A rental firm hires out small delivery aircraft by the day to clinics and farm suppliers. Its customers have no runway, so the aircraft must take off and land upright, then fly on a wing to cover distance. It is a fixed-wing VTOL drone for one small parcel. Hirers are careless: they set it down hard, leave it in the sun and carry it in a van. One person must be able to rig it, change its batteries without tools and make every rotor safe with one pull.

The firm's parcel carriers hang from two M3 screws, 24 mm apart across the aircraft. Its chargers suit 22.2 V packs, and packs that travel by air must stay below 100 Wh each.

The maker is a small short-run workshop. It has no laminating room and can spend €10,000 on dedicated tooling.

| Need | Target or limit |
|---|---|
| Volume | 100 a year |
| Build cost | €3,500 |
| Payload | 0.3 kg |
| Carrier height under the aircraft, standing | 150 mm |
| Mass without payload | 3.7 kg |
| Span | 2.0 m at most |
| Transport, wings and propellers off | 1,200 x 600 x 350 mm |
| Wing removal | one hand key |
| Hover | 0.2 h at 710 W |
| Cruise | 18 m/s for 40 min |
| Full thrust | 1.6 times loaded weight |
| Touchdown | 0.5 m/s, repeatedly |
| Weather | light rain, -5 to 50 °C |

## Design

**What the brief demands**

Hover sets the power, cruise sets the wing, and landing sets the structure. I size for 4.7 kg loaded (46 N), because short-run materials will be heavier than laminate.

**Getting up, and getting far**

1. *Four tilting rotors.* A plain multicopter at 710 W would need 710 x 40/60 = 473 Wh. That is six packs of 89 Wh, or 3.4 kg at 0.56 kg each. A separate pusher beside fixed lift rotors weighs about the same as the tilt servos, but leaves four stopped propellers in the wind.

2. *Large rotors in front, small ones behind.* The balance point belongs near the leading edge of the wing's root, about x = -20 mm. The motors stand at x = 268 and -718, so the front pair carries 698/986 = 71% of the weight. Equal rotors would want the balance point at x = -225, behind the wing. I choose 368 mm propellers in front and 229 mm behind.

3. *Rear rotors lean outward by 16 degrees.* One gives 13 N x sin 16° x 0.70 m = 2.5 N m of yaw, far more than the 0.2 N m of its motor's torque. The lean costs 4% of its lift.

**A wing that is also the undercarriage**

4. *Drooped wing, 1,800 mm span.* Its 0.28 m² needs a lift coefficient of 0.8 at 18 m/s. Legs would have to be longer than the 150 mm carrier and would drag all day. Instead the wing droops by 13.6 degrees onto a rubber pad near each tip, and the tail's keel is the third foot. The payload screws then stand 180 mm above the floor, about 170 mm when loaded.

5. *Nested carbon tubes of 17, 15 and 13 mm in each panel.* They are bought, so no laminating is needed. A tip should give about 0.64 mm per newton, still to be tested. The pods' pads touch when a tip carries about 53 N. On a 0.6 m lever that is 32 N m, and on the 17 x 15 tube's 190 mm³ it is 168 MPa, modest for carbon.

6. *One bent aluminium tube, 20 x 1.5, from boom to boom.* A straight tube would pass 38 mm below the crown of the arch, outside a wing 26 mm thick. Even 53 N at 0.83 m from the centre gives 44 N m; on the reamed end's 366 mm³ that is 120 MPa, under half of 6061-T6's yield.

7. *Panels part over the booms.* Each slides into the centre tube and is kept by one M3 screw. A 3 mm pin in a 3.2 mm slot, 98 mm behind the spar, holds incidence to about 0.2 degree, with the spar's own play. Spring contacts connect the aileron as the panel slides home.

8. *Skins slide on the spars.* Nylon grows by about 0.1 mm per metre and degree, so a 556 mm panel moves 1.7 mm over 30 degrees. It is bonded at the root only, with 3 mm of float at the tip.

**Booms, pods and tail**

9. *Two 22 x 1 aluminium booms, 460 mm apart.* Front thrust bends the free tube most at the saddle's front end: 29 N x 0.244 m = 7.1 N m, or 21 MPa on 331 mm³. Carbon would save some 70 g a boom. Aluminium takes slots and cross holes easily and carries away the controllers' heat.

10. *Two 4 Ah packs, one in each pod.* At 89 Wh each they meet the air limit; a single pack wouldn't. They sit below the front motors, which shortens the heavy leads and brings the balance forward. Each pack drives its own boom.

11. *A U-shaped tail between the booms.* It needs no third boom, ties the two together and provides the keel foot. Two surfaces on its V serve as elevator and rudder.

**Tilting without bending a servo**

12. *A cradle held on both sides.* A servo horn carries one cheek and a pin in a 4 x 9 x 4 ball bearing the other.

| Axis | Needs | Has |
|---|---|---|
| Front tilt | 29 N x 22 mm = 0.64 N m, and about 0.05 from the rotor's weight when it points forward | 0.8 N m rated, 2.2 peak |
| Rear tilt | thrust passes through the pivot: weight and inertia only | 0.3 N m rated |
| Front rotor | about 0.53 N m at 29 N, to be tested | 24 A at 380 rpm/V = 0.60 N m |
| Rear rotor | about 0.20 N m at 13 N, to be tested | 15 A at 700 rpm/V = 0.20 N m |
| Aileron | under 3.3 N x 18 mm = 0.06 N m at 20 m/s | 0.15 N m rated |

The front tilt stops at -5 degrees, because at about -9 a blade would strike the boom. Steel dowels back up the limits.

**Making a hundred a year**

- *Shells, wing, tail, saddles and pods: sintered PA12.* There are 29 shapes. The tooling money would leave €345 for each mould, so moulding is out. Skins are 1 to 1.4 mm with ribs. Closed cells need windows for the powder, which is one reason why wing tips and fin tips are separate.
- *Motor mounts: 6061 bar, milled.* They need true bearing seats and clamp bores.
- *Cradles: 5052 sheet, laser-cut and bent,* with an inside radius equal to the 2.5 mm thickness.
- *Controller sleds and propeller plates: 6061 sheet, laser-cut.* The avionics tray and servo covers are ABS, cut the same way, as are the foam pads. The power and pod boards are FR4.
- *Pivot pins are turned; booms are sawn, slotted and drilled in a jig.* The centre tube is bent and its ends are reamed. Hinge wires are cut and pushrods bent.
- *Bought:* motors, propellers, servos, speed controllers, packs, autopilot, radios, connectors and fasteners.

**Wiring that comes apart where the aircraft does**

Looms run inside the booms and part at a 15-way D-sub in each saddle, which mates as the boom is hung. Motors, tilt servos and tail have plugs of their own. The motor leads make half a turn round the tilt servo's end and unwind as it tilts. The arming plug holds both power switches on; pulling it cuts every drive.

**Order of assembly and service**

1. Bond the centre tube and its cover into the wing; fit the power board and looms.
2. Screw on the fuselage, then fit the avionics tray and canopy.
3. Build each boom on the bench, drawing looms in before the tail's sleeves cross the tube.
4. Hang the booms and screw down the straps.
5. Slide in the panels and screw the tail between the booms.
6. Fit the packs, then the propellers, and last the arming plug.

For a new pack, the user loosens a thumb screw, frees a catch and slides the tub 7 mm aft and down.

**Check against the brief**

- Volume: no process needs a larger batch, but the hours for two aircraft a week must still be worked out.
- Cost: not costed. Build and tooling must be priced against €3,500 and €10,000 before release. Sintering without moulds, bought carbon tubes and aluminium booms serve it.
- Payload of 0.3 kg on two M3 screws 24 mm apart: met; 1.5 N a screw is 0.03 MPa on the nylon round its insert, which bears over 20 in shear.
- Carrier height: met standing, about 170 mm loaded against 150. A touchdown onto the pods' pads still leaves 152 mm; the parcel's clearance in a harder one is to be tested.
- Mass: **missed**. The pieces add up to about 4.2 kg before cables. Nylon skins and aluminium booms are the price of having no laminate and no moulds. With cables it is 46 N / 9.81 - 0.3 = 4.4 kg, and carbon booms would take off only 0.14 kg. Question to the buyer, to be answered before release: is that mass acceptable, with what the shared feed from either pack will add, or should laminated skins be bought in at a higher price? Whether they would save the missing 0.7 kg and that addition must still be worked out.
- Span: met, 1,800 of 2,000 mm.
- Transport: met, about 1,050 x 515 x 290 mm in 1,200 x 600 x 350.
- Wing removal: met, one screw a side.
- Rigging by one person: to be tested. The rear propellers also need an 8 mm spanner.
- Packs: met, 22.2 V and 89 of 100 Wh each.
- Hover: to be tested. 0.2 h takes 142 of 178 Wh. Ideal power is about 370 W, so rotors and drives must reach 52% together.
- Cruise: to be tested; I expect about 50 min near 20 m/s. The power at 18 m/s, and what take-off and landing use, must be worked out.
- Full thrust: to be tested. The expected 83 N over about 46 N with cables is 1.8.
- Touchdown: to be tested. By the estimated stiffness the wing absorbs about 0.5 m/s before the pods' pads touch, so it has no reserve. It needs taller tip pads, and sums for the tubes' fatigue and a landing on one tip.
- Rain: to be tested. The tail drains through 5 mm holes and the boards are varnished, but the pods are open to cooling air.
- Temperature: expansion is provided for in the panels; the centre wing's glue along its aluminium tube still needs a sum. Sun on the dark pods may take the packs past their usual 60 °C, which calls for a paler finish; the rest is to be tested.
- Pack change without tools: to be tested. Fully loaded, about 31 mm remains under the pods and a level withdrawal takes 32, so the user may have to lift the boom slightly until the tip pads are taller.
- One pull stops all rotors: met while both switches are sound. A transistor that fails short keeps its boom live, so each pod needs a second cut-off in series.

Losing one pack in hover loses the aircraft, and could drop it on someone. Before release, either pack must be able to feed all four rotors until it has landed, with one pull still stopping them all; that will add weight. The model doesn't have this yet: in it, each pack still feeds only its own boom.

Other weak spots: the rear motors have no torque to spare at full thrust and must be larger if tests show a need above 0.20 N m, and the booms' scissor motion, estimated at 12 Hz, must be checked against the autopilot.

design.py (build123d, millimetres) builds the pieces and their assembly, and ends with product, the parts list, where each made piece names the folder of its shop programs. Its other words: bodies: what moves as one, the first standing still; joins: how the copies of a body hold; joints: a tree, each at 0 in the pose drawn; loops: pins that close a linkage; cables: drawn only; order: each copy with the way it comes from, and how far; show: about six seconds of the product at work; yearly: how many are made in a year; spec: the ratings, loads, sizes and flows of such a product; drives: what moves each axis; tools: tool points with their payload; balances: it walks, flies, swims or balances. Part 1 of 4:

FILE: design.py
"""Twin-boom tilt-rotor VTOL drone.

The aircraft's own frame: x forward from the front saddle screws, y to the left, z up from the boom axes.
Pieces that follow the wing or the tail are drawn in it; handed ones for the left side, and mirrored.
"""

from collections import defaultdict
from functools import cache
from math import acos, atan2, cos, degrees, hypot, pi, radians, sin, tan

from build123d import *


ADD, CUT, KEEP = Mode.ADD, Mode.SUBTRACT, Mode.INTERSECT
X, Y, Z = Vector(1, 0, 0), Vector(0, 1, 0), Vector(0, 0, 1)

# Stance: on the wing tips and the keel of the tail
PITCH, STAND_HEIGHT = 2, 131
STAND = Pos(0, 0, STAND_HEIGHT) * Rot(0, PITCH, 0)
FOOT_D, FOOT_H = 10, 3  # landing pads
TIP_FOOT, KEEL_FOOT, POD_FOOT_X = (50, 826), (-508, 0), 291

# Fits and fastenings
SKIN = 1.0
RIB = 1.2
PLAY = 0.3
SEAT_GAP = 0.05
M3_CLEAR, M3_WELL = 3.4, 6.6
INSERT_D, INSERT_L, INSERT_HOLE, BOSS_D = 4, 4, 5.5, 8.5
SMALL_INSERT_D, SMALL_INSERT_L, SMALL_INSERT_HOLE, SMALL_BOSS_D = 3, 3, 3.7, 6.5  # M2
RUNNING, GLUE_GAP, DOG_HOLE = 0.03, 0.1, 3.1

# Plugs: width, height, length, and how far they go in
SERVO_PLUG, SERVO_SOCKET = (7.9, 2.6, 14, 10.5), (10.4, 4, 17.5)  # the usual three-way servo plug
TAIL_PLUG, TAIL_SOCKET = (7.8, 4.5, 7, 4.5), (9.8, 6, 10)  # JST PH
MOTOR_PLUG, MOTOR_SOCKET = (12, 4, 12, 5), (13.4, 5.3, 8)  # MR30
PACK_PLUG, CHARGE_PLUG = (16, 8.2, 22, 8), (24.8, 4.4, 7.5, 7)  # XT60 with a sheath to grip; nine-way JST XH
ARMING_NOSE, ARMING_SOCKET = (9, 4, 5), (10.2, 5.2, 8.5)  # XT30, female: its nose stands above the skin and sheds rain, and the plug caps it
CONTACT_BODY, CONTACT_PITCH, CONTACT_GAP = (14, 4, 4), 4, 1.5  # spring pins, 3 long when free, on 3 mm pads
GH_PITCH, GH_PLUG, PLUG_GRIP = 1.25, (4.2, 5.7, 3), 0.04  # JST GH
DSUB_FLANGE, DSUB_NOSE, DSUB_BACK, DSUB_CUPS = (39.2, 12.5, 0.8), (24.6, 7.9, 6.1), (27.5, 10.7, 4.3), (21, 4.5, 2.5)  # D-sub DA-15
DSUB_HOLES, DSUB_GAP, DSUB_LEAN = 33.3, 6.35, 10

# Wing. Rows: y, leading edge x, trailing edge x, leading edge z
WING_ROWS = [(0, -24, -224, 57), (112, -22, -217, 49), (828, 82, -31, -124), (900, 62, -44, -97)]
WING_BLENDS = (40, 16, 22)
WING_FOIL = (0.13, 0.04, 0.02)  # thickness, camber and trailing edge drop, as shares of the chord
TRAILING_EDGE = 1.0
ROOT_Y, TIP_Y, HALF_SPAN = 238, 770, WING_ROWS[-1][0]  # the wing parts under the straps and at the tips
END_RIB, TIP_WINDOWS = 2.5, ((0.42, 0.62, 6), (0.06, 0.2, 5))
CENTRE_RIBS, PANEL_RIBS = (46, 140), (284, 330, 376, 423, 470, 560, 612, 664, 716)
SPARS = {"Wing spar": (17, (142, 480)), "Middle spar": (15, (440, 620)), "Outer spar": (13, (580, 783))}  # nesting tubes: diameter, y
SPAR_D, SPAR_WALL, SPAR_SHARE, SPAR_SLEEVE, SPAR_FLOAT = SPARS["Wing spar"][0], 1, 0.3, 30, 3
BRACE_D, BRACE_WALL, BRACE_R, BRACE_CROWN_Z, BRACE_SHORT, CHANNEL_R, SPAR_COVER_H = 20, 1.5, 80, 62.5, 3.5, 10.6, 4  # centre spar
BRACE_SEATS, BRACE_SEAT_L = (10, 100), 8  # from the root face: they cradle the centre spar at both ends of each bore
TONGUE_X, TONGUE_W, TONGUE_H, TONGUE_L, TONGUE_PLAY = -30, 10, 6, 40, 1  # free all round, it only keeps the panel on
RETAINER_AT, RETAINER_SEAT, RETAINER_SLOT = 33, 8.5, (5.8, 3.8)  # the screw's tip stands in a slot of the tongue
ROOT_PIN_X, ROOT_PIN_D, ROOT_PIN_L, ROOT_PIN_SLOT = -156, 3, 20, (6, 3.2)  # 98 behind the spar, it sets the incidence and nothing else
NOSE_WINDOW = (0.03, 0.21, 11)  # through ribs and root faces: the powder leaves along the span
MOUTH_GAPS = (0.5, 1.3)  # the panel slides in between saddle and strap
BAY_X, BAY_HALF, CONTACT_X = (-166, -98), 22, -139
AILERON_LEAD, AILERON_PLUG_Y = 0.53, 272  # share of the chord; the servo's plug is drawn out through the root's window
LAMP_AT, LAMP_D, LAMP_PORT_X = (-47, 112), 8, -56
ARMING_AT, ARMING_GRIP = (-117, -101), (8, 12, 9)
PAYLOAD_AT, PAYLOAD_Z, PAYLOAD_WEB = (-48, 12), 48, (2, 9)  # two M3 hardpoints: posts from skin to skin, with webs to the spar's channel

# Control surfaces
HINGE_SHARE, AILERON_SPAN, AILERON_HORN_Y, AILERON_NOSE = 0.75, (405, 753), 520, (7.2, 5.4)
ELEVATOR_SHARE, ELEVATOR_SPAN, ELEVATOR_HORN_S, ELEVATOR_NOSE = 0.72, (62, 181), 103, (5.2, 5.2)
WIRE_D, WIRE_SEAT, HINGE_GAP, KNUCKLE_R, KNUCKLE_L = 2, 9, 0.5, 2.6, 4
THROW = 20
LINK_L, ARM_R, ARM_T, ROD_D, ROD_BEND, ROD_LEG, KEEPER = 26, 13, 2, 1.5, 3, 5.5, (5, 1.46, 0.8)
HINGE_BUSH, HORN_BUSH = (3, WIRE_D + RUNNING, KNUCKLE_L), (2.5, ROD_D + RUNNING, ARM_T)  # 0.4 degrees of play at the surface
FLAT_SERVO_X, FLAT_SERVO_T, FLAT_SERVO_Z = (-5.5, 18), 8, (-22.5, -2.5)  # 8 mm servo, about its output arm
FLAT_LUGS, FLAT_LUG_Z, FLAT_LUG_T = (-8.5, 21), -10, 1.2
COVER_X, COVER_Z, COVER_T, COVER_DEPTH, COVER_SCREWS = (-15, 27), (-31, 7), 1, 6.6, ((-10.5, -26.5), (22.5, 2.5))

# Tail: a keel arc, a V, a bend and a fin. Rows: length from the keel, leading edge x, trailing edge x
KEEL_Z, KEEL_R, V_ANGLE, V_LENGTH, BEND_R, FIN_ANGLE, FIN_LENGTH = -140, 110, 30, 128, 50, 74, 175
TAIL_LEGS = [(KEEL_R * radians(V_ANGLE), KEEL_R), (V_LENGTH, 0), (BEND_R * radians(FIN_ANGLE - V_ANGLE), BEND_R), (FIN_LENGTH, 0)]
TAIL_HALF = sum(length for length, _ in TAIL_LEGS)
TAIL_ROWS = [(0, -473, -574), (245, -473, -571), (TAIL_HALF, -540, -581)]
TAIL_BLENDS = (20, 25)
TAIL_FOIL = (0.13, 0, 0)
TAIL_RIBS, KEEL_WINDOW = (28, 165, 225, 310), (0.24, 0.52, 6.5)
DRAIN_AT, DRAIN_D = (0.3, 10), 5  # share of the chord, length from the keel: rain from the servo pockets runs out underneath
FIN_TIP, FIN_SPIGOT = 15, 4  # each half is sintered open at both ends for its powder, and then capped
KEEL_PINS, KEEL_PIN_D, KEEL_PIN_L = (0.18, 0.58), 3, 20  # two halves, pinned and bonded at the keel
TAIL_SCREWS, FIN_INSERT_Y = (-496, -536), 201.5
TAIL_CABLE_X, TAIL_SLOT = sum(TAIL_SCREWS) / 2, (16, 9)  # the loom's finished socket passes this slot of the boom
TAIL_PLUG_Y, TAIL_PLUG_HOLE, TAIL_POCKETS = 207, 9.5, (((-531, -501), 208), ((-560, -541), 217))
SLEEVE_D, SLEEVE_BORE = 5, 3.2  # the tail screws pull on these, and not on the hollow boom
TAIL_BLOCK_X, TAIL_BLOCK_H, TAIL_PAD_X, TAIL_PAD_H, TAIL_PAD_OUT, TAIL_SCREW_OUT = (-564, -484), 20, (-556, -482), 13, 15.5, 12.7

# Fuselage. Rows: x, half width, bottom z, top z
BODY_ROWS = [(-268, 1.5, 50, 52.5), (-240, 8, 49, 61), (-200, 17, 51, 73), (-160, 27, 53, 86), (-120, 35, 54, 99), (-80, 41, 54, 108),
             (-50, 42, 55, 111.5), (-20, 39, 58, 111), (8, 32, 63, 107), (28, 24, 68, 102), (42, 16, 73, 97), (50, 9, 78, 92), (53, 3, 82, 87)]
BODY_WALL, BODY_HOLLOW = 1.3, (-205, 42)
BODY_SCREWS, BODY_FLANGE = ((-54, 29), (-104, 29)), 2  # it lifts off the wing to uncover the power board
HATCH_X, HATCH_Z, HATCH_LEAN = (-142, 18), 82, 20
LATCH_X, MAGNET_D, MAGNET_H, GUIDE_X, NAIL_X, NAIL_D = -132, 6, 3, -50, -120, 7
NOSE_AT, NOSE_LEAN = (46, 0, 86), 35
PITOT_X, PITOT_Z, PITOT_D = (27, 76), 96, 4
STATIC_X, STATIC_HOLE = 68, 0.6  # the nose's share of the pressure here doesn't change with lift, and is calibrated out
SPIGOT_D, SPIGOT_L, BRANCH_AT, BRANCH_L, BRANCH_ANGLE, STATIC_HOSE_Y = 2, 4, 5, 10, 30, -6.8

# Avionics
BOARD_X, BOARD_Z, BOARD_SIZE, BOARD_T, BOARD_R, BOARD_HOLES, BOARD_HOLE_D = -132, 56, (66, 42), 1.6, 2, 30.5, 3.2
BOARD_PLUGS = {"left": (0, 9, 9.8), "right": (0, -9, 9.8), "outputs": (21.5, 0, 7.3), "power": (28.5, -4, 7.3), "arming": (26, -16, 7.3),
               "regulator": (-25.5, 9.5, 16.5)}  # x, y, height
POSTS, POST_Z, POST_D, POST_TOP = ((-66, 21), (-32, 21)), 77, 10, 2
DAMPER, DAMPER_WALL, DAMPER_NECK, DAMPER_HEAD = (9, 7), 0.8, 4, (5.6, 1.2)  # 0.6 N/mm each, on which the tray swings at 35 Hz
TRAY_T, TRAY_Z = 2, POST_Z + DAMPER[1]
TRAY_SHAPE = [(-96, 28, 6), (-26, 28, 10), (10, 13, 4)]
TRAY_WINDOWS, TRAY_WINDOW_D = (-78, -58), 14
AVIONICS = {"Autopilot": ((-68, 0), (44, 29, 14.5)), "Satellite receiver": ((-4, 0), (20, 20, 8)), "Airspeed sensor": ((-27, -2), (18, 14, 12)),
            "Control receiver": ((-49, 22), (18, 11, 4)), "Telemetry radio": ((-49, -22), (24, 11, 6))}
PORTS = {"outputs": (14, -X, 0, 3.8), "power": (8, -X, -5, 10.3), "lamps": (4, -X, 7.5, 10.3), "Satellite receiver": (6, X, 8, 4), "Airspeed sensor": (4, X, -3, 4),
         "Control receiver": (4, Y, -14, 4), "Telemetry radio": (6, -Y, -14, 4)}  # the autopilot's sockets: ways, face, along it, height
REGULATOR_X, REGULATOR_Z, REGULATOR_SIZE = -183, 53.5, (30, 15, 10)  # with the servo current, 150 and more behind the compass

# Booms and saddles
BOOM_Y, BOOM_D, BOOM_WALL = 230, 22, 1
WING_SLOT_X, POD_SLOT_X, SLOT_L, SLOT_W, SLOT_R, LINER_T = -97, 136.5, 24, 10, 3.5, 0.8  # lined cable ways
WING_SLOT, POD_SLOT = ((x - SLOT_L / 2, x + SLOT_L / 2) for x in (WING_SLOT_X, POD_SLOT_X))
DSUB_Z = 16.5  # over the wing slot: the boom plugs in as it is hung
WING_PLUG_Z = DSUB_Z + 2 * DSUB_FLANGE[2] + DSUB_GAP
BOOM_HOLES = [(x, SLEEVE_D + 0.1) for x in TAIL_SCREWS]
SADDLE_X, SADDLE_W, SADDLE_Z, SADDLE_R, SADDLE_END_R = (-207, 24), 28, (-13, 18), 10, 6
FLUTE_Z, FLUTE_R, FLUTE_DEPTH = 4, 9, 1
SADDLE_WALL, SADDLE_POCKETS = 1.3, ((-190, -179), (-161, -133), (-75, -49), (-31, -4), (10, 19))
STRAP_T, STRAP_TOP, STRAP_SCREWS, STRAP_FLANGE = 4, 24, (3, -197), 3
TAPE_X, TAPE_Y, TAPE_T, TAPE_GAP = (-162, -22), (218, 237), 1.5, 1  # foam that the strap squeezes onto the wing
PEG_AT, PEG_D, PEG_L = (-127, 224), 4, 9
EAR_X, EAR_L, EAR_W, EAR_Z, EAR_LOW, SLIT = (-40, -170), 16, 10, -14.4, -17.8, 1

# Tilt joints, each about its pivot: x away from the boom, y along the pivot
FRONT = dict(at=(290, -6), tube_end=-62, lug=-1, half=20, wall_y=7, case=(-28, 7.5), case_w=15, screws=((-31.5, 4.5), (-31.5, -4.5), (11, 0)), screw_d=2.5,
             lead_y=-6, window=(-52, -26), reach=21.5, bend=(-14, 6), motor_x=-22, motor_circle=25, disc=17, arm=45, stops=((20, 204), (11.5, -43.5)),
             range=(-5, 90))  # at -9 a blade would strike the boom; full thrust takes 0.68 of the servo's rated 0.8 N m
REAR = dict(at=(-718, 5), tube_end=-42, lug=1, half=18, wall_y=6, case=(-16, 7), case_w=12, screws=((-19, 4), (-19, -4), (10, 0)), screw_d=2,
            lead_y=-9, window=(-33, -16), reach=-18.5, bend=(-6, 6), motor_x=0, motor_circle=19, disc=15, arm=0, stops=((11.5, -133.5), (11.5, 43.5)), range=(0, 90))
REAR_CANT = 16
BOOM_X = (REAR["at"][0] - REAR["tube_end"], FRONT["at"][0] + FRONT["tube_end"])
COLLAR_R, COLLAR_L, COLLAR_FLAT, BULKHEAD, CABLE_BORE, CABLE_BORE_L, LEAD_IN = 13.5, 26, 14, 4, 17, 34, 0.4
COLLAR_BORE = BOOM_D + SEAT_GAP
LUG_W, LUG_H, LUG_L, LUG_ROOT_R, PINCH_AT, PINCH_R, PINCH_SLIT = 12, 21, 21, 3.2, (6, 15), 16.5, 1
DOG_AT = 13  # a screw opposite the lug enters a hole in the boom
FORK_H, FORK_END, FORK_R, IDLER_T, WALL_T, SIDE_GAP, MILL_R, WINDOW_W = 23, 14.5, 5, 5, 4, 0.5, 5.5, 9
BEARING = (4, 9, 4)  # 684
BEARING_LIP, INNER_RING_D = 7, 5.6
BEARING_SEAT = BEARING[1] - 0.01  # N7
STOP_D, STOP_L, STOP_HOLE = 3, 8, 2.97
BUSH_BORE, BUSH_FLANGE, BUSH_GRIP = 15, (19.4, 1), 0.3  # an MR30 socket passes
SERVO_GROMMET, LEAD_NOTCH = (3, 1.5), (3.6, 5)  # the servo's lead passes the wall between two screws
PHASE_JOINT_X = -18  # the rear motor unplugs in the top of its fork
SERVO_R, SERVO_LUG_T, HORN_D, HORN_T, HORN_CIRCLE, HORN_HOLE = 1.5, 2, 16, 3, 12, 2.2
CRADLE_T, CRADLE_R, LEG_W, SHOULDER_H, CHEEK_R, STOP_ARM_W, SHAFT_HOLE = 2.5, 2.5, 12, 4, 9, 9, 9
PIN_SEAT, PIN_PLAY, PIN_FLANGE, PIN_CIRCLE, PIN_CHAMFER = 5, 0.03, (15, 1.5), 10, 0.3
JOURNAL = BEARING[0] - 0.02  # a slip fit: the pin goes in and out by hand, with no load on the balls

# Motors and propellers. Blade rows: radius, chord, twist
FRONT_MOTOR_D, FRONT_HUB_Z, FRONT_HUB, PROP_SCREWS, PROP_PILOT, PROP_PLATE_T = 45, 23.5, (20, 7), 12, 4, 1.5
REAR_MOTOR_D, REAR_HUB_Z, REAR_HUB, REAR_SHAFT = 33, 19.5, (14, 7), 5
FRONT_BLADE = [(8, 11, 0), (25, 22, 18), (50, 38, 24), (80, 38, 20), (120, 30, 14), (160, 20, 11), (184, 9, 9)]  # 29 N at rest, 9 N at 19 m/s
REAR_BLADE = [(4, 8, 20), (20, 15, 28), (45, 20, 22), (75, 16, 15), (100, 10, 11), (114, 3, 9)]
PROP_ANGLES = {("front", -1): -2, ("front", 1): 8, ("rear", -1): 45, ("rear", 1): 50}

# Pods, about the boom axis: side view, half plan and half section, with corner radii
POD_SIDE = [(105, -39, 20), (148, -69, 25), (297, -69, 20), (322, -34, 34), (303, 15, 14), (136, 15, 20), (105, 0, 5)]
POD_PLAN, POD_NOSE = [(107, 26.5, 18), (299, 26.5, 6), (313, 15, 14)], (317, 0, 16)
POD_SECTION = [(26.4, -68.9, 7), (26.4, -12, 8), (14, 14.9, 8)]
POD_WALL, POD_SPLIT, SLIDE_PLAY = 1.4, -21, 0.5
SCOOP_X, SCOOP_Z, SCOOP_R, SCOOP_DEPTH = 150, 3.5, 20, 1.6  # along each shoulder
NOTCH_X, NOTCH_Z, NOTCH_WALL, SHIELD_R, SHIELD_HALF = (225, 242, 284), -15, 3, 20.5, 16
SHIELD_RIBS = ((-16, -13), (4, 7))  # they rest the pod's nose on the fork
TOP_SLOT, TOP_SLOT_W, INLET_Z, INLET_W = (140, 236), 9, (-13, 2), 7
VENT_X, VENT_Y, VENT_W = (114, 140), (-12, -4, 4, 12), 4  # the cooling air leaves here
LEAD_Y, LEAD_SLOT = -8, (17, 8)  # the motor leads swing in a slot of the nose
CAP_X, CAP_SCREW_X, CAP_SCREW_Y, CAP_Z, CAP_T = (165, 195), (171, 189), 15.5, -5, 4
HOOK_X, HOOK_Y, HOOK_L, HOOK_H, TUB_LUG_H, TUB_SLIDE = (150, 274), (22.5, 24.7), 6, 10, 3, 7  # the tub goes up and slides forward onto these
TUB_DROP, TUB_ASIDE = 32, 60  # then it is clear of the pod; plugged in on the ground there, it takes 105 of the leads' free 125
CATCH_X, CATCH_ROOT, CATCH_SLIT = (131, 141), -40, 0.8  # a sprung tongue of the tub's left wall
BARB_L, BARB_HEEL, BARB_Z, BARB_BACK = 4, -28, (-19.3, -16), 1.7  # about 3 N on the tongue's rib frees it
LOCK_AT, LOCK_X, LOCK_W, THUMB_SCREW, LOCK_WASHER = (15, -26.5), (106.5, 112.5, 118), 7.6, (12, 7.5, 10), (6, 2.95, 0.5)
PACK_X, PACK_Z, PACK_SIZE, PAD_SIZE, PACK_STRAP, STRAP_SLOT_Y = 220.5, -66, (137, 44, 40), (124, 30, 1.5), (172, 188), 17.5
PACK_RIBS, PACK_RIB_Z, BULKHEAD_T, TOP_PAD_X, TOP_PAD_SIZE = (162, 254), -32, 2, 199, (20, 40, 4)
PACK_PLUG_AT, CHARGE_PLUG_AT, PACK_FACE = (-9, -42), (4, -46), ((-17, 11), (-61, -31), 12)
SLED_X, SLED_W, SLED_T, SLED_SCREW_Y, SLED_THREAD = (163.5, 226), 47, 1.5, 3.25, 5
SLED_SLOT, SLED_NOTCHES, SLED_SPINE, STANDOFF = (3.2, 2.4), ((173, 188), 213), 9, (4.2, 3, 3)  # the motors' plugs are reached through the notches
SLED_Z = -LUG_H - SLED_T
ESCS = {"Front": ((186, 16.5), (42, 14, 7), 1), "Rear": ((210, -16), (32, 13, 5), -1)}  # place, size, the end with the motor's socket
POD_BOARD_X, POD_BOARD_SIZE, POD_BOARD_HOLES, POD_BOARD_PLUG = 141, (44, 42), ((-16, 16.5), (-16, -16.5)), (-16, 0, 9.8)
POD_BOARD_TAB, POD_TAB_HOLES = (31, -0.5), ((27, 17), (27, 4))  # by this tab it is screwed to the sled
CLAMP_X, CLAMP_Y, CLAMP_FOOT, CLAMP_H, CLAMP_BORE = (121, 130, 144), (-20, -12.5), 5, 8.5, 2.5  # it squeezes the pack's 3 mm leads
POD_PADS = {"pack+": (0, 17.5, 3), "pack-": (-6.5, 17.5, 3), "Front+": (10, -17.5, 2.5), "Front-": (10, -11.5, 2.5),
            "Rear+": (18, -6, 1.75), "Rear-": (18, -11, 1.75)}  # x, y, hole
POD_SIGNAL_PADS = {"Front": ((-18.4, 7.6), (-18.4, 10.7)), "Rear": ((-15, 7.6), (-15, 10.7))}


# ---------------------------------------------------------------- features


def frame(origin, way, across=None):
    """A place with its z along way."""
    return Location(Plane(origin, x_dir=across, z_dir=way))


def block(xs, ys, zs, mode=ADD, at=Location()):
    with Locations(at * Pos(sum(xs) / 2, sum(ys) / 2, sum(zs) / 2)):
        Box(*(abs(b - a) for a, b in (xs, ys, zs)), mode=mode)


def boss(start, way, d, length, mode=ADD, at=Location()):
    with Locations(at * frame(start, way)):
        Cylinder(d / 2, length, align=(Align.CENTER, Align.CENTER, Align.MIN), mode=mode)


def hole(start, way, d, depth, at=Location()):
    boss(start, way, d, depth, CUT, at)


def lead_in(mouth, way, d):
    with Locations(frame(mouth, way)):
        Cone(d / 2 + LEAD_IN, d / 2, LEAD_IN, align=(Align.CENTER, Align.CENTER, Align.MIN), mode=CUT)


def outline(corners):
    """A face through corners (u, v) or (u, v, radius)."""
    area = sum(a[0] * b[1] - b[0] * a[1] for a, b in zip(corners, corners[1:] + corners[:1]))
    face = Face(Wire.make_polygon([c[:2] for c in (corners if area > 0 else corners[::-1])]))
    for c in corners:
        if len(c) > 2:
            face = face.fillet_2d(c[2], [face.vertices().sort_by_distance((*c[:2], 0))[0]])
    return face


def plate(us, vs, radius):
    return outline([(us[0], vs[0], radius), (us[1], vs[0], radius), (us[1], vs[1], radius), (us[0], vs[1], radius)])


def slot(a, b, width):
    """A round-ended slot from end to end."""
    a, b = Vector(a), Vector(b)
    with BuildSketch() as sketch:
        with Locations((a + b) / 2):
            SlotOverall((b - a).length, width, rotation=degrees(atan2(b.Y - a.Y, b.X - a.X)))
    return sketch.face()


def prism(face, axis, span, mode=ADD, at=Location()):
    """Extrudes a face drawn in (y, z), (x, z) or (x, y) along "x", "y" or "z"."""
    plane, way = {"x": (Plane.YZ, X), "y": (Plane.XZ, Y), "z": (Plane.XY, Z)}[axis]
    start = at * Pos(way * min(span)) * Location(plane) * face
    extrude(start, amount=abs(span[1] - span[0]), dir=turned(at, way), mode=mode)


def keyed(width, height, grow=0):
    """A plug's section: two cut corners let it in one way only."""
    w, h, cut = (width + grow) / 2, (height + grow) / 2, height / 4
    return outline([(-w, -h), (w - cut, -h), (w, cut - h), (w, h - cut), (w - cut, h), (-w, h)])


def plug_cavity(plug, at=Location()):
    prism(keyed(*plug[:2]), "z", (-plug[3], 0), CUT, at)


def turned(place, way):
    return (place * Pos(way)).position - place.position


def around(middle, size):
    return (middle - size / 2, middle + size / 2)


def polar(radius, angle):
    return (radius * cos(radians(angle)), radius * sin(radians(angle)))


def flipped(v, side):
    v = Vector(v)
    return Vector(v.X, side * v.Y, v.Z)


def handed(place, side):
    """A place of the left side on that side: its x and z are mirrored."""
    return frame(*(flipped(v, side) for v in (place.position, turned(place, Z), turned(place, X))))


def about(origin, piece):
    """A piece drawn in the aircraft's frame, about an origin of its own."""
    with BuildPart() as own:
        add(origin.inverse() * piece)
    return own.part


def mirrored(piece):
    with BuildPart() as other:
        add(piece.mirror(Plane.XZ))
    return other.part


# ---------------------------------------------------------------- aerofoils


def blended(rows, s, blends):
    """The row at s, on straight lines with rounded corners."""
    out = []
    for column in range(1, len(rows[0])):
        value, last = rows[0][column], 0
        for a, b, w in zip(rows, rows[1:], blends):
            slope, d = (b[column] - a[column]) / (b[0] - a[0]), abs(s) - a[0]
            ramp = d if d >= w else (d * d + w * w) / (2 * w) if a[0] == 0 else max(d + w, 0) ** 2 / (4 * w)
            value, last = value + (slope - last) * ramp, slope
        out.append(value)
    return out


def foil_height(u, chord, foil, side, wall=0):
    """A NACA four-digit section at share u: its upper (1), mean (0) or lower (-1) line, or the line a wall inside it."""
    thick, camber, drop = foil
    half = 5 * thick * chord * (0.2969 * u**0.5 - 0.126 * u - 0.3516 * u**2 + 0.2843 * u**3 - 0.1036 * u**4) + TRAILING_EDGE / 2 * u
    mean = chord * (camber * ((0.8 * u - u * u) / 0.16 if u < 0.4 else (0.2 + 0.8 * u - u * u) / 0.36) - drop * u)
    height = mean + side * half
    if wall:
        height -= side * wall * hypot(1, (foil_height(u + 0.001, chord, foil, side) - height) / (0.001 * chord))
    return height


def foil_wire(plane, chord, foil, wall=0):
    def line(shares, side):
        return [plane.from_local_coords((-u * chord, foil_height(u, chord, foil, side, wall))) for u in shares]

    def spline(points):
        return Edge.make_spline(points, parameters=list(range(len(points))))

    def narrow(wide, end):
        for _ in range(20):
            u = (wide + end) / 2
            wide, end = (u, end) if foil_height(u, chord, foil, 1, wall) - foil_height(u, chord, foil, -1, wall) > 1.2 else (wide, u)
        return wide

    spread = [1 - cos(k * pi / 24) for k in range(13)]
    if not wall:
        points = line(spread[::-1], 1) + line(spread[1:], -1)
        return Wire([spline(points), Edge.make_line(points[-1], points[0])])
    first, last = max(narrow(0.3, 0), 2 * wall / chord), narrow(0.3, 1)  # the leading edge has twice the wall
    shares = [first + (last - first) * u for u in spread]
    top, bottom = line(shares[::-1], 1), line(shares, -1)
    return Wire([spline(top), Edge.make_line(top[-1], bottom[0]), spline(bottom), Edge.make_line(bottom[-1], top[0])])


def wing_point(share, y, side=0):
    lead, trail, z = blended(WING_ROWS, y, WING_BLENDS)
    return Vector(lead - share * (lead - trail), y, z + foil_height(share, lead - trail, WING_FOIL, side))


def wing_z(x, y, side=0):
    lead, trail, _ = blended(WING_ROWS, y, WING_BLENDS)
    return wing_point((lead - x) / (lead - trail), y, side).Z


@cache
def wing_body(y0, y1, steps=1, wall=0):
    sections = []
    for k in range(steps + 1):
        y = y0 + (y1 - y0) * k / steps
        lead, trail, z = blended(WING_ROWS, y, WING_BLENDS)
        sections.append(foil_wire(Plane((lead, y, z), x_dir=X, z_dir=-Y), lead - trail, WING_FOIL, wall))
    return Solid.make_loft(sections)


def wing_shadow(y0, y1, way, steps=1):
    """All that lies above (1) or below (-1) the wing's chords."""
    sections = []
    for y in (y0 + (y1 - y0) * k / steps for k in range(steps + 1)):
        lead, trail = wing_point(0, y) + X * PLAY, wing_point(1, y) - X * PLAY
        sections.append(Wire.make_polygon([lead, trail, trail + Z * 60 * way, lead + Z * 60 * way]))
    return Solid.make_loft(sections)


def tail_plane(s):
    """The plane of the tail's section at length s from the keel, with its origin at the leading edge, and the chord."""
    y, z, angle, left = 0, KEEL_Z, 0, abs(s)
    for length, radius in TAIL_LEGS:
        run = min(left, length)
        left -= run
        if radius:
            end = angle + run / radius
            y, z, angle = y + radius * (sin(end) - sin(angle)), z - radius * (cos(end) - cos(angle)), end
        else:
            y, z = y + run * cos(angle), z + run * sin(angle)
    lead, trail = blended(TAIL_ROWS, s, TAIL_BLENDS)
    side = 1 if s >= 0 else -1
    return Plane((lead, side * y, z), x_dir=X, z_dir=(0, -cos(angle), -side * sin(angle))), lead - trail


def tail_point(share, s):
    plane, chord = tail_plane(s)
    return plane.origin - X * share * chord


@cache
def tail_body(s0, s1, steps, wall=0):
    return Solid.make_loft([foil_wire(*tail_plane(s0 + (s1 - s0) * k / steps), TAIL_FOIL, wall) for k in range(steps + 1)])


# ---------------------------------------------------------------- control surfaces


class Surface:
    """A hinged surface of the left side. Its frame lies on the hinge at the horn: x to the servo, z along the servo's shaft."""

    def __init__(self, ends, horn, servo, noses, opens):
        self.way = (ends[1] - ends[0]).normalized()
        self.origin = ends[0] + self.way * (horn - ends[0]).dot(self.way)
        self.ahead = (servo - self.origin - self.way * (servo - self.origin).dot(self.way)).normalized()
        self.span = tuple((end - self.origin).dot(self.way) for end in ends)
        self.noses = noses
        self.opens = opens  # the servo goes in from below (1) or above (-1)
        self.wire_length = round(self.span[1] - self.span[0] + 2 * WIRE_SEAT)

    def at(self, side=1):
        return handed(frame(self.origin, self.way, self.ahead), side)

    def down(self, side=1):
        return 1 if turned(self.at(side), Y).Z < 0 else -1

    def zone(self, grow, past):
        """The round nose and all behind it."""
        z0, z1 = self.span[0] - past, self.span[1] + past
        with BuildPart() as zone:
            nose = [Face(Wire.make_circle(r + grow, Plane((0, 0, z)))) for r, z in zip(self.noses, (z0, z1))]
            loft(nose)
            block((-70, 0), (-20, 20), (z0, z1))
        return zone.part


SPAR_ENDS = [wing_point(SPAR_SHARE, y) for y in (ROOT_Y, TIP_Y)]
SPAR_WAY = (SPAR_ENDS[1] - SPAR_ENDS[0]).normalized()
SPAR_AT = frame(SPAR_ENDS[0], SPAR_WAY, X - SPAR_WAY * SPAR_WAY.X)  # on the root face; its y points down
SPAR_RUNS = {name: tuple(round((y - ROOT_Y) / SPAR_WAY.Y) for y in span) for name, (_, span) in SPARS.items()}  # along it, from the root face
SPAR_INSIDE = -SPAR_RUNS["Wing spar"][0]
TONGUE_AT, ROOT_PIN_AT = (frame((x, ROOT_Y, wing_z(x, ROOT_Y)), SPAR_WAY, X - SPAR_WAY * SPAR_WAY.X) for x in (TONGUE_X, ROOT_PIN_X))
CONTACT_AT = frame((CONTACT_X, ROOT_Y, wing_z(CONTACT_X, ROOT_Y)), Y, X)
CONTACT_DEPTH = CONTACT_GAP / 2 + CONTACT_BODY[2]
LEAD_WAY = (wing_point(AILERON_LEAD, TIP_Y) - wing_point(AILERON_LEAD, ROOT_Y)).normalized()
AILERON_PLUG_AT = frame(wing_point(AILERON_LEAD, AILERON_PLUG_Y), LEAD_WAY, X - LEAD_WAY * LEAD_WAY.X)
FIN_TIP_AT = Location(tail_plane(TAIL_HALF - FIN_TIP)[0])  # its z points down the fin
TIP_AT, BOOM_AT, TAIL_BLOCK_AT = Pos(SPAR_ENDS[1]), Pos(0, BOOM_Y, 0), Pos(TAIL_CABLE_X, BOOM_Y, 0)
TAIL_AT = frame(tail_point(0, 0), (0, tail_point(0, TAIL_HALF).Y, tail_point(0, TAIL_HALF).Z - KEEL_Z), X)  # z from the keel to the fin's tip

AILERON = Surface([wing_point(HINGE_SHARE, y) for y in AILERON_SPAN], wing_point(HINGE_SHARE, AILERON_HORN_Y),
                  wing_point(0.55, AILERON_HORN_Y), AILERON_NOSE, 1)
ELEVATOR = Surface([tail_point(ELEVATOR_SHARE, s) for s in ELEVATOR_SPAN[::-1]], tail_point(ELEVATOR_SHARE, ELEVATOR_HORN_S),
                   tail_point(0.45, ELEVATOR_HORN_S) + Z, ELEVATOR_NOSE, -1)


def hinge_stock(surface, at):
    """Cuts from a room what stays solid round a hinge: the cove's wall and the wire's seats."""
    add(at * surface.zone(HINGE_GAP + SKIN, HINGE_GAP + RIB), mode=CUT)
    for end, way in zip(surface.span, (-1, 1)):
        boss((0, 0, end), Z * way, 2 * KNUCKLE_R, WIRE_SEAT + 2, CUT, at)


def servo_stock(surface, at):
    block((LINK_L + FLAT_LUGS[0] - 4, LINK_L + FLAT_SERVO_X[0] + 1), (-15, 15), around(FLAT_LUG_Z, 9), CUT, at)
    block((LINK_L + FLAT_SERVO_X[1] - 1, LINK_L + FLAT_LUGS[1] + 4), (-15, 15), around(FLAT_LUG_Z, 9), CUT, at)


def hinge_cuts(surface, at, down):
    """The cove with its middle lug, the wire's way, and the servo's pocket."""
    middle, mouth = sum(surface.span) / 2, down * surface.opens
    add(at * surface.zone(HINGE_GAP, HINGE_GAP), mode=CUT)
    lug = slot((-KNUCKLE_R, 0), (sum(surface.noses) / 2 + HINGE_GAP + KNUCKLE_R, 0), 2 * KNUCKLE_R)
    prism(lug, "z", around(middle, KNUCKLE_L), at=at)
    inward = surface.opens  # the wire goes in from the outboard end
    hole((0, 0, middle - inward * surface.wire_length / 2), Z * inward, WIRE_D + PLAY, surface.wire_length + 40, at)
    pocket = at * Pos(LINK_L, 0, 0)
    block((FLAT_SERVO_X[0] - PLAY, FLAT_SERVO_X[1] + PLAY), (-mouth * (FLAT_SERVO_T / 2 + PLAY), mouth * 15), (FLAT_SERVO_Z[0] - PLAY, ARM_T), CUT, pocket)
    block((FLAT_LUGS[0] - 2.8, FLAT_LUGS[1] + 2.8), (-mouth * FLAT_LUG_T / 2, mouth * 15), around(FLAT_LUG_Z, 6), CUT, pocket)
    block((-7, 7), (0, down * 15), (-ARM_T, ARM_T), CUT, pocket)
    for x in FLAT_LUGS:
        hole((x, 0, FLAT_LUG_Z), Y * -mouth, SMALL_INSERT_D, FLAT_LUG_T / 2 + SMALL_INSERT_HOLE, pocket)


def control_surface(surface, skin, room):
    at, down, middle = surface.at(), surface.down(), sum(surface.span) / 2
    knuckles = (surface.span[0] + KNUCKLE_L / 2, middle, surface.span[1] - KNUCKLE_L / 2)
    with BuildPart() as hollow:
        add(room)
        add(at * surface.zone(-SKIN, 2), mode=KEEP)
        for z in knuckles:
            block((-KNUCKLE_R - 2 * (z == middle), 10), (-10, 10), around(z, KNUCKLE_L * (3 if z == middle else 1.5)), CUT, at)
        block((-12, 10), (-10, 10), around(0, 2 * ARM_T), CUT, at)
    with BuildPart() as piece:
        add(skin)
        add(at * surface.zone(0, 0), mode=KEEP)
        add(hollow.part, mode=CUT)
        prism(outline([(-1.5, down * 2.5), (4.2, down * (ARM_R + 2.8), 2.2), (-2.4, down * (ARM_R + 2.8), 2.6), (-11, down * 2)]), "z", around(0, ARM_T), at=at)
        hole((0, down * ARM_R, -ARM_T), Z, HORN_BUSH[0] + GLUE_GAP, 2 * ARM_T, at)
        block((-KNUCKLE_R - 0.6, 12), (-12, 12), around(middle, KNUCKLE_L + 2 * PLAY), CUT, at)
        hole((0, 0, surface.span[0] - 1), Z, WIRE_D + PLAY, surface.wire_length, at)
        for end, way in zip(surface.span, (1, -1)):
            hole((0, 0, end - way), Z * way, HINGE_BUSH[0] + GLUE_GAP, HINGE_BUSH[2] + 1, at)
    return about(at, piece.part)


@cache
def make_aileron_left():
    return control_surface(AILERON, wing_body(ROOT_Y, TIP_Y), wing_body(ROOT_Y + END_RIB, TIP_Y - END_RIB, 1, SKIN))


def make_aileron_right():
    return mirrored(make_aileron_left())


@cache
def make_elevator_left():
    straight = (TAIL_LEGS[0][0], TAIL_LEGS[0][0] + V_LENGTH, 1)
    return control_surface(ELEVATOR, tail_body(*straight), tail_body(*straight, SKIN))


def make_elevator_right():
    return mirrored(make_elevator_left())


def make_aileron_wire():
    with BuildPart() as wire:
        Cylinder(WIRE_D / 2, AILERON.wire_length)
    return wire.part


def make_elevator_wire():
    with BuildPart() as wire:
        Cylinder(WIRE_D / 2, ELEVATOR.wire_length)
    return wire.part


ROD_BACK = ARM_T / 2 + 0.2 + ROD_BEND


def make_pushrod():
    with BuildPart() as rod:
        with BuildLine() as path:
            tip = ROD_BACK - ROD_BEND - ROD_LEG
            FilletPolyline((0, 0, tip), (0, 0, ROD_BACK), (LINK_L, 0, ROD_BACK), (LINK_L, 0, tip), radius=ROD_BEND)
        with BuildSketch(Plane.XY.offset(tip)):
            Circle(ROD_D / 2)
        sweep(path=path.wire())
    return rod.part


def cover_outline(grow=0):
    return plate((COVER_X[0] - grow, COVER_X[1] + grow), (COVER_Z[0] - grow, COVER_Z[1] + grow), 3 + grow)


def make_servo_cover():
    with BuildPart() as cover:
        with BuildSketch():
            add(cover_outline())
            SlotOverall(16, 2 * ARM_T, mode=CUT)
            with Locations(*COVER_SCREWS):
                Circle(1.25, mode=CUT)
        extrude(amount=COVER_T)
    return cover.part


# ---------------------------------------------------------------- wing


def rib_window(y, window, depth):
    """A slot along the mean line; window is (from share, to share, height)."""
    a, b = (wing_point(share, y) for share in window[:2])
    prism(slot((a.X, a.Z), (b.X, b.Z), window[2]), "y", around(y, depth), CUT)


def rib(y, thickness, windows):
    """A slab across the wing with windows."""
    with BuildPart() as slab:
        block((-240, 100), around(y, thickness), around(wing_point(0.3, y).Z, 50))
        for window in windows:
            rib_window(y, window, 2 * thickness)
    return slab.part


def cross_slot(size, grow=0):
    return slot((-(size[0] + grow) / 2, 0), ((size[0] + grow) / 2, 0), size[1] + grow)


def contact_pocket(at, way):
    """A contact block's seat in a root face, with a shoulder and a way for its wires."""
    width, height, _ = CONTACT_BODY
    block(around(0, width + PLAY), around(0, height + PLAY), (-way, way * CONTACT_DEPTH), CUT, at)
    block(around(0, width - 3), around(0, height - 1), (0, way * (CONTACT_DEPTH + 2 * RIB)), CUT, at)


def brace_corners():
    """The centre spar follows the wing's arch in one plane, with three bends; its legs lie in line with the panels' spars."""
    end, knee = (SPAR_ENDS[0] - SPAR_WAY * back for back in (BRACE_SHORT, (ROOT_Y - WING_ROWS[1][0]) / SPAR_WAY.Y))
    crown = knee + SPAR_WAY * (BRACE_CROWN_Z - knee.Z) / SPAR_WAY.Z
    return [flipped(end, -1), flipped(knee, -1), Vector(crown.X, 0, crown.Z), knee, end]


def brace_point(y):
    crown, knee, end = brace_corners()[2:]
    a, b = (crown, knee) if abs(y) < knee.Y else (knee, end)
    return flipped(a + (b - a) * (abs(y) - a.Y) / (b.Y - a.Y), 1 if y >= 0 else -1)


def along_brace(section):
    knee = WING_ROWS[1][0]
    return Solid.make_loft([Pos(brace_point(y)) * Location(Plane.XZ) * section.outer_wire() for y in (-ROOT_Y - 5, -knee, 0, knee, ROOT_Y + 5)], ruled=True)


def brace_seats():
    """Half rings in the channel of the left side; the tube is pressed up into them, and the rest of the channel is room for glue."""
    at = frame(SPAR_ENDS[0], SPAR_WAY, SPAR_WAY.cross(Z))
    with BuildPart() as seats:
        for back in BRACE_SEATS:
            boss((0, 0, -back - BRACE_SEAT_L / 2), Z, 2 * CHANNEL_R + SKIN, BRACE_SEAT_L, at=at)
        prism(slot((0, -(BRACE_D + PLAY) / 2), (0, 40), BRACE_D + PLAY), "z", (-ROOT_Y, 0), CUT, at)
        block((-20, 20), (2, 20), (-ROOT_Y, 0), CUT, at)
    return seats.part


def make_centre_spar():
    """One tube from boom to boom: it carries the wing's bending, and keeps the booms from pitching against each other."""
    corners = brace_corners()
    with BuildPart() as spar:
        with BuildLine() as path:
            FilletPolyline(*corners, radius=BRACE_R)
        with BuildSketch(Plane(corners[0], z_dir=corners[1] - corners[0])):
            Circle(BRACE_D / 2)
            Circle(BRACE_D / 2 - BRACE_WALL, mode=CUT)
        sweep(path=path.wire())
        for side in (1, -1):
            hole((0, 0, 0), -Z, SPAR_D + GLUE_GAP, SPAR_INSIDE + SPAR_FLOAT, handed(SPAR_AT, side))
    return spar.part


def make_spar_cover():
    """Closes the centre spar's channel, flush with the lower skin."""
    knee, half, sections = WING_ROWS[1][0], CHANNEL_R - GLUE_GAP, []
    stations = (0, WING_BLENDS[0] / 2, WING_BLENDS[0], knee - WING_BLENDS[1], knee, knee + WING_BLENDS[1], (knee + ROOT_Y) / 2, ROOT_Y)
    corners = [(-half, 0), (half, 0), (half, SPAR_COVER_H), (half - SKIN, SPAR_COVER_H), (half - SKIN, SKIN), (SKIN - half, SKIN), (SKIN - half, SPAR_COVER_H), (-half, SPAR_COVER_H)]
    for y in sorted({side * y for y in stations for side in (1, -1)}):
        x = brace_point(y).X
        sections.append(Face(Wire.make_polygon([(x + u, y, wing_z(x + u, y, -1) + GLUE_GAP + v) for u, v in corners])))
    with BuildPart() as cover:
        loft(sections, ruled=True)
    return cover.part


def make_spar(name):
    d, (start, end) = SPARS[name][0], SPAR_RUNS[name]
    with BuildPart() as tube:
        boss((0, 0, 0), Z, d, end - start)
        chamfer(tube.edges().filter_by(GeomType.CIRCLE), LEAD_IN)
        hole((0, 0, 0), Z, d - 2 * SPAR_WALL + GLUE_GAP, end - start)
    return tube.part


def regulator_bay(grow):
    return plate((REGULATOR_X - REGULATOR_SIZE[0] / 2 - grow, BAY_X[0] + 10), around(0, REGULATOR_SIZE[1] + 2 * grow), 2)


def dsub_block(size, grow, zs, mode, side=1):
    block(around(WING_SLOT_X, size[0] + 2 * grow), around(side * BOOM_Y, size[1] + 2 * grow), zs, mode)


def board_holes():
    return [(BOARD_X + a * BOARD_HOLES / 2, b * BOARD_HOLES / 2) for a in (1, -1) for b in (1, -1)]


LAMP_Z, ARMING_Z = round(wing_z(*LAMP_AT, 1) - 1), round(wing_z(*ARMING_AT, 1) - 0.5)
ARMING_PLACE = frame((*ARMING_AT, ARMING_Z), Z, Y)
BODY_SEATS = [Vector(x, side * y, round(wing_z(x, y, 1) + 1.5)) for x, y in BODY_SCREWS for side in (1, -1)]

def make_centre_wing():
    with BuildPart() as room:
        add(wing_body(-ROOT_Y + END_RIB, ROOT_Y - END_RIB, 28, SKIN))
        wall = CHANNEL_R + SKIN
        half = [(wall, -20), (wall, wall * tan(pi / 8)), (wall * tan(pi / 8), wall), (wall * tan(pi / 8), 20)]
        add(along_brace(outline(half + [(-u, v) for u, v in half[::-1]])), mode=CUT)
        for side in (1, -1):
            for y in CENTRE_RIBS:
                add(rib(side * y, RIB, [NOSE_WINDOW, (0.39, 0.76, 13)]), mode=CUT)
            block(around(0, TONGUE_W + 2 * (TONGUE_PLAY + RIB)), (-20, 20), around(-RETAINER_AT, BOSS_D), CUT, handed(TONGUE_AT, side))
            block(around(0, ROOT_PIN_SLOT[0] + 4), (-15, 15), (5, -ROOT_PIN_L / 2 - 1), CUT, handed(ROOT_PIN_AT, side))
            boss((LAMP_AT[0], side * LAMP_AT[1], LAMP_Z - 5), Z, LAMP_D + 5, 10, CUT)
            boss((PAYLOAD_AT[0], side * PAYLOAD_AT[1], PAYLOAD_Z - 3), Z, BOSS_D, 35, CUT)
            block((brace_point(PAYLOAD_AT[1]).X, PAYLOAD_AT[0]), around(side * PAYLOAD_AT[1], PAYLOAD_WEB[0]), (PAYLOAD_Z - 3, PAYLOAD_Z + PAYLOAD_WEB[1]), CUT)
            boss((PEG_AT[0], side * PEG_AT[1], 0), Z, PEG_D + 3, 60, CUT)
            block(around(0, CONTACT_BODY[0] + 3), (-15, 15), (5, -CONTACT_DEPTH - RIB), CUT, handed(CONTACT_AT, side))
            for x in around(WING_SLOT_X, DSUB_HOLES):
                boss((x, side * BOOM_Y, WING_PLUG_Z - 1), Z, SMALL_BOSS_D, 20, CUT)
        for seat in BODY_SEATS:
            boss(seat, -Z, BOSS_D, INSERT_HOLE + RIB, CUT)
        block(around(0, ARMING_SOCKET[0] + 4), around(0, ARMING_SOCKET[1] + 4), (-10, 10), CUT, ARMING_PLACE)
        block(around(REGULATOR_X, REGULATOR_SIZE[0] - 8), around(0, REGULATOR_SIZE[1] - 4), (40, REGULATOR_Z), CUT)
    with BuildPart() as wing:
        add(wing_body(-ROOT_Y, ROOT_Y, 28))
        add(room.part, mode=CUT)
        add(along_brace(slot((0, CHANNEL_R), (0, -40), 2 * CHANNEL_R)), mode=CUT)
        seats = brace_seats()
        add([seats, seats.mirror(Plane.XZ)])
        prism(regulator_bay(0.5), "z", (REGULATOR_Z, 90), CUT)
        prism(plate(BAY_X, (-BAY_HALF, BAY_HALF), 2), "z", (BOARD_Z + 3, 90), CUT)
        hole((LAMP_PORT_X, 0, 65), Z, 14, 20)
        for x, y in board_holes():
            boss((x, y, BOARD_Z), -Z, BOSS_D - 1, BOARD_Z - wing_z(x, y, -1) - 0.6)
            hole((x, y, BOARD_Z), -Z, INSERT_D, INSERT_L + 0.8)
        for seat in BODY_SEATS:
            boss(seat, -Z, BOSS_D - 0.5, INSERT_L)
            hole(seat, -Z, INSERT_D, INSERT_HOLE)
        for side in (1, -1):
            tongue = handed(TONGUE_AT, side)
            rib_window(side * ROOT_Y, NOSE_WINDOW, 4 * END_RIB)
            block(around(0, TONGUE_W + 2 * TONGUE_PLAY), around(0, TONGUE_H + 2 * TONGUE_PLAY), (5, -TONGUE_L - TONGUE_PLAY), CUT, tongue)
            hole((0, 0, -RETAINER_AT), Y * side, INSERT_D, 20, tongue)
            hole((0, side * RETAINER_SEAT, -RETAINER_AT), Y * side, M3_WELL, 15, tongue)
            dsub_block(DSUB_FLANGE, 2 * PLAY, (0, WING_PLUG_Z), CUT, side)
            dsub_block(DSUB_BACK, 2 * PLAY, (0, WING_PLUG_Z + DSUB_BACK[2] + PLAY), CUT, side)
            for x in around(WING_SLOT_X, DSUB_HOLES):
                hole((x, side * BOOM_Y, WING_PLUG_Z), Z, SMALL_INSERT_D, SMALL_INSERT_HOLE)
            contact_pocket(handed(CONTACT_AT, side), -1)
            pin = handed(ROOT_PIN_AT, side)
            prism(cross_slot(ROOT_PIN_SLOT), "z", (5, -ROOT_PIN_L / 2 - 2), CUT, pin)
            loft([pin * Pos(0, 0, z) * cross_slot(ROOT_PIN_SLOT, grow) for z, grow in ((1.5, 2), (-2, 0))], mode=CUT)
            hole((PEG_AT[0], side * PEG_AT[1], 0), Z, PEG_D + PLAY, wing_z(*PEG_AT, -1) + PEG_L + 1)
            hole((LAMP_AT[0], side * LAMP_AT[1], LAMP_Z - 8), Z, LAMP_D + PLAY, 10)
            hole((LAMP_AT[0], side * LAMP_AT[1], LAMP_Z), Z, LAMP_D + 2 + 2 * PLAY, 10)
            boss((PAYLOAD_AT[0], side * PAYLOAD_AT[1], PAYLOAD_Z), Z, BOSS_D - 1, 4)
            hole((PAYLOAD_AT[0], side * PAYLOAD_AT[1], PAYLOAD_Z), Z, INSERT_D, INSERT_HOLE)
            for x, y in POSTS:
                boss((x, side * y, POST_Z), -Z, POST_D, POST_Z - wing_z(x + POST_D / 2, y, 1) + 1.5)
                hole((x, side * y, POST_Z - POST_TOP), -Z, POST_D - 2.6, POST_Z - POST_TOP - wing_z(x + POST_D / 2, y, 1) + 2)
                hole((x, side * y, POST_Z), -Z, DAMPER_NECK, POST_TOP)
        block(around(0, ARMING_SOCKET[0] + PLAY), around(0, ARMING_SOCKET[1] + PLAY), (-ARMING_SOCKET[2], 0), CUT, ARMING_PLACE)
        block(around(0, ARMING_SOCKET[0] - 2), around(0, ARMING_SOCKET[1] - 1.5), (-11, 0), CUT, ARMING_PLACE)  # potted once the leads are on
        block(around(0, ARMING_GRIP[1] + 2 * PLAY), around(0, ARMING_GRIP[0] + 2 * PLAY), (0, 10), CUT, ARMING_PLACE)
    return wing.part


@cache
def make_wing_panel_left():
    """Bonded to its spar in the root sleeve only; the ribs slide on it, so that the nylon may grow in the sun."""
    at, down = AILERON.at(), AILERON.down()
    pocket = at * Pos(LINK_L, 0, 0)
    with BuildPart() as room:
        add(wing_body(ROOT_Y + END_RIB, TIP_Y - END_RIB, 1, SKIN))
        for y in PANEL_RIBS:
            depth = wing_point(0.3, y, 1).Z - wing_point(0.3, y, -1).Z
            add(rib(y, RIB, [(0.05, 0.21, 0.4 * depth), (0.39, 0.66, 0.45 * depth)]), mode=CUT)
            spar_d = max(d for d, (_, end) in SPARS.values() if y < end)
            boss((0, 0, (y - ROOT_Y) / SPAR_WAY.Y - 3), Z, spar_d + 3.5, 6, CUT, SPAR_AT)
        boss((0, 0, -5), Z, SPAR_D + 3, SPAR_SLEEVE + 5, CUT, SPAR_AT)
        block((-3, 3), (-20, 20), (-5, SPAR_SLEEVE - 1), CUT, SPAR_AT)
        block(around(0, TONGUE_W), (-15, 15), (-5, 9), CUT, TONGUE_AT)
        block(around(0, ROOT_PIN_D + 4), (-15, 15), (-5, ROOT_PIN_L / 2 + RIB), CUT, ROOT_PIN_AT)
        block(around(0, CONTACT_BODY[0] + 3), (-15, 15), (-5, CONTACT_DEPTH + RIB), CUT, CONTACT_AT)
        hinge_stock(AILERON, at)
        servo_stock(AILERON, at)
        prism(cover_outline(1.5), "y", (down * (COVER_DEPTH - 1.2), down * 15), CUT, pocket)
        for x, z in COVER_SCREWS:
            boss((x, down * COVER_DEPTH, z), Y * -down, 6.5, SMALL_INSERT_HOLE + 1.2, CUT, pocket)
    with BuildPart() as panel:
        add(wing_body(ROOT_Y, TIP_Y))
        add(room.part, mode=CUT)
        with BuildPart():
            block(around(0, TONGUE_W), around(0, TONGUE_H), (-TONGUE_L, 4), at=TONGUE_AT)
            chamfer(faces().sort_by(Axis.Y)[0].edges(), TONGUE_PLAY)
        prism(Pos(0, -RETAINER_AT) * cross_slot(RETAINER_SLOT), "y", around(0, 2 * TONGUE_H), CUT, TONGUE_AT)
        hole((0, 0, -5), Z, ROOT_PIN_D + 2 * GLUE_GAP, ROOT_PIN_L / 2 + 5, ROOT_PIN_AT)
        contact_pocket(CONTACT_AT, 1)
        for name, (d, _) in SPARS.items():
            hole((0, 0, -10), Z, d + PLAY, SPAR_RUNS[name][1] + SPAR_FLOAT + 10, SPAR_AT)
        hole((0, 0, SPAR_SLEEVE / 2 - 2), Z, SPAR_D + 1.2, 4, SPAR_AT)  # the glue is injected into this groove
        hole((0, 0, SPAR_SLEEVE / 2), Y, 2.5, 20, SPAR_AT)
        for y, window in ((ROOT_Y, (0.4, 0.68, 9)), (ROOT_Y, (0.03, 0.1, 6)), *((TIP_Y, window) for window in TIP_WINDOWS)):
            rib_window(y, window, 4 * END_RIB)
        hinge_cuts(AILERON, at, down)
        prism(cover_outline(PLAY), "y", (down * COVER_DEPTH, down * 15), CUT, pocket)
        for x, z in COVER_SCREWS:
            hole((x, down * COVER_DEPTH, z), Y * -down, SMALL_INSERT_D, SMALL_INSERT_HOLE, pocket)
    return about(SPAR_AT, panel.part)


def make_wing_panel_right():
    return mirrored(make_wing_panel_left())


def foot_seat(x, y):
    """The place, in the aircraft's frame, of the top of a landing pad that stands on the floor."""
    return STAND.inverse() * Pos(x, y, FOOT_H)


@cache
def make_wing_tip_left():
    spar_d, spar_end = SPARS["Outer spar"][0], SPAR_RUNS["Outer spar"][1] + SPAR_FLOAT
    with BuildPart() as room:
        add(wing_body(TIP_Y, HALF_SPAN, 13, RIB))
        block((-100, 100), (TIP_Y + END_RIB, HALF_SPAN - END_RIB), (-150, -50), KEEP)
        boss((0, 0, spar_end + 1.5), -Z, spar_d + 3.5, 25, CUT, SPAR_AT)
    with BuildPart() as tip:
        add(wing_body(TIP_Y, HALF_SPAN, 13))
        boss((0, 0, 0), Z, FOOT_D + 2, 5, at=foot_seat(*TIP_FOOT))
        add(room.part, mode=CUT)
        hole((0, 0, spar_end), -Z, spar_d + PLAY, 25, SPAR_AT)
        for window in TIP_WINDOWS:
            rib_window(TIP_Y, window, 4 * END_RIB)
    return about(TIP_AT, tip.part)


def make_wing_tip_right():
    return mirrored(make_wing_tip_left())


# ---------------------------------------------------------------- tail


@cache
def make_tail_left():
    at = ELEVATOR.at()
    with BuildPart() as room:
        add(tail_body(-TAIL_HALF + FIN_TIP - 2, TAIL_HALF - FIN_TIP + 2, 54, SKIN))
        block((-600, -450), (END_RIB, -300), (-200, 200), CUT)
        for s in TAIL_RIBS:
            plane, chord = tail_plane(s)
            with BuildPart(mode=Mode.PRIVATE) as slab:
                block((5, -chord - 5), (-10, 10), around(0, RIB), at=Location(plane))
                prism(slot((-0.14 * chord, 0), (-0.58 * chord, 0), 0.07 * chord), "z", (-2, 2), CUT, Location(plane))
            add(slab.part, mode=CUT)
        hinge_stock(ELEVATOR, at)
        servo_stock(ELEVATOR, at)
        for x in TAIL_SCREWS:
            boss((x, FIN_INSERT_Y + 10, 0), -Y, BOSS_D + 1, 30, CUT)
        for share in KEEL_PINS:
            boss(tail_point(share, 0), Y, KEEL_PIN_D + 3.5, KEEL_PIN_L / 2 + 2, CUT)
        boss((0, 0, RIB), -Z, FOOT_D + 3, 5, CUT, foot_seat(*KEEL_FOOT))
    with BuildPart() as tail:
        add(tail_body(-TAIL_HALF, TAIL_HALF, 60))
        hole((0, 0, 0), -Z, FOOT_D + PLAY, FOOT_H, foot_seat(*KEEL_FOOT))
        block((-600, -450), (0, -300), (-200, 200), CUT)
        block((20, -80), (-15, 15), (0, -2 * FIN_TIP), CUT, FIN_TIP_AT)
        add(room.part, mode=CUT)
        hinge_cuts(ELEVATOR, at, ELEVATOR.down())
        for x in TAIL_SCREWS:
            hole((x, FIN_INSERT_Y + 10, 0), -Y, INSERT_D, 10 + INSERT_HOLE)
            hole((x, FIN_INSERT_Y, 0), Y, INSERT_D + 1, 10)
        hole((TAIL_CABLE_X, FIN_INSERT_Y - 3, 0), Y, TAIL_PLUG_HOLE, 10)
        for share in KEEL_PINS:
            hole(tail_point(share, 0), Y, KEEL_PIN_D + PLAY, KEEL_PIN_L / 2 + 0.5)
        prism(slot(*((tail_point(share, 0).X, KEEL_Z) for share in KEEL_WINDOW[:2]), KEEL_WINDOW[2]), "y", (0, END_RIB + 1), CUT)
        hole(tail_point(*DRAIN_AT), -Z, DRAIN_D, 10)
    return about(TAIL_AT, tail.part)


def make_tail_right():
    return mirrored(make_tail_left())


def make_fin_tip():
    """The same on both fins."""
    plane, chord = tail_plane(TAIL_HALF - FIN_TIP)
    with BuildPart() as tip:
        add(tail_body(TAIL_HALF - FIN_TIP, TAIL_HALF, 1))
        extrude(Face(foil_wire(plane, chord, TAIL_FOIL, SKIN + 2 * GLUE_GAP)), amount=FIN_SPIGOT, dir=plane.z_dir)
    return about(FIN_TIP_AT, tip.part)


def tail_slot(grow=0):
    """In (x, z)."""
    return plate(around(TAIL_CABLE_X, TAIL_SLOT[0] + 2 * grow), around(0, TAIL_SLOT[1] + 2 * grow), SLOT_R + grow)
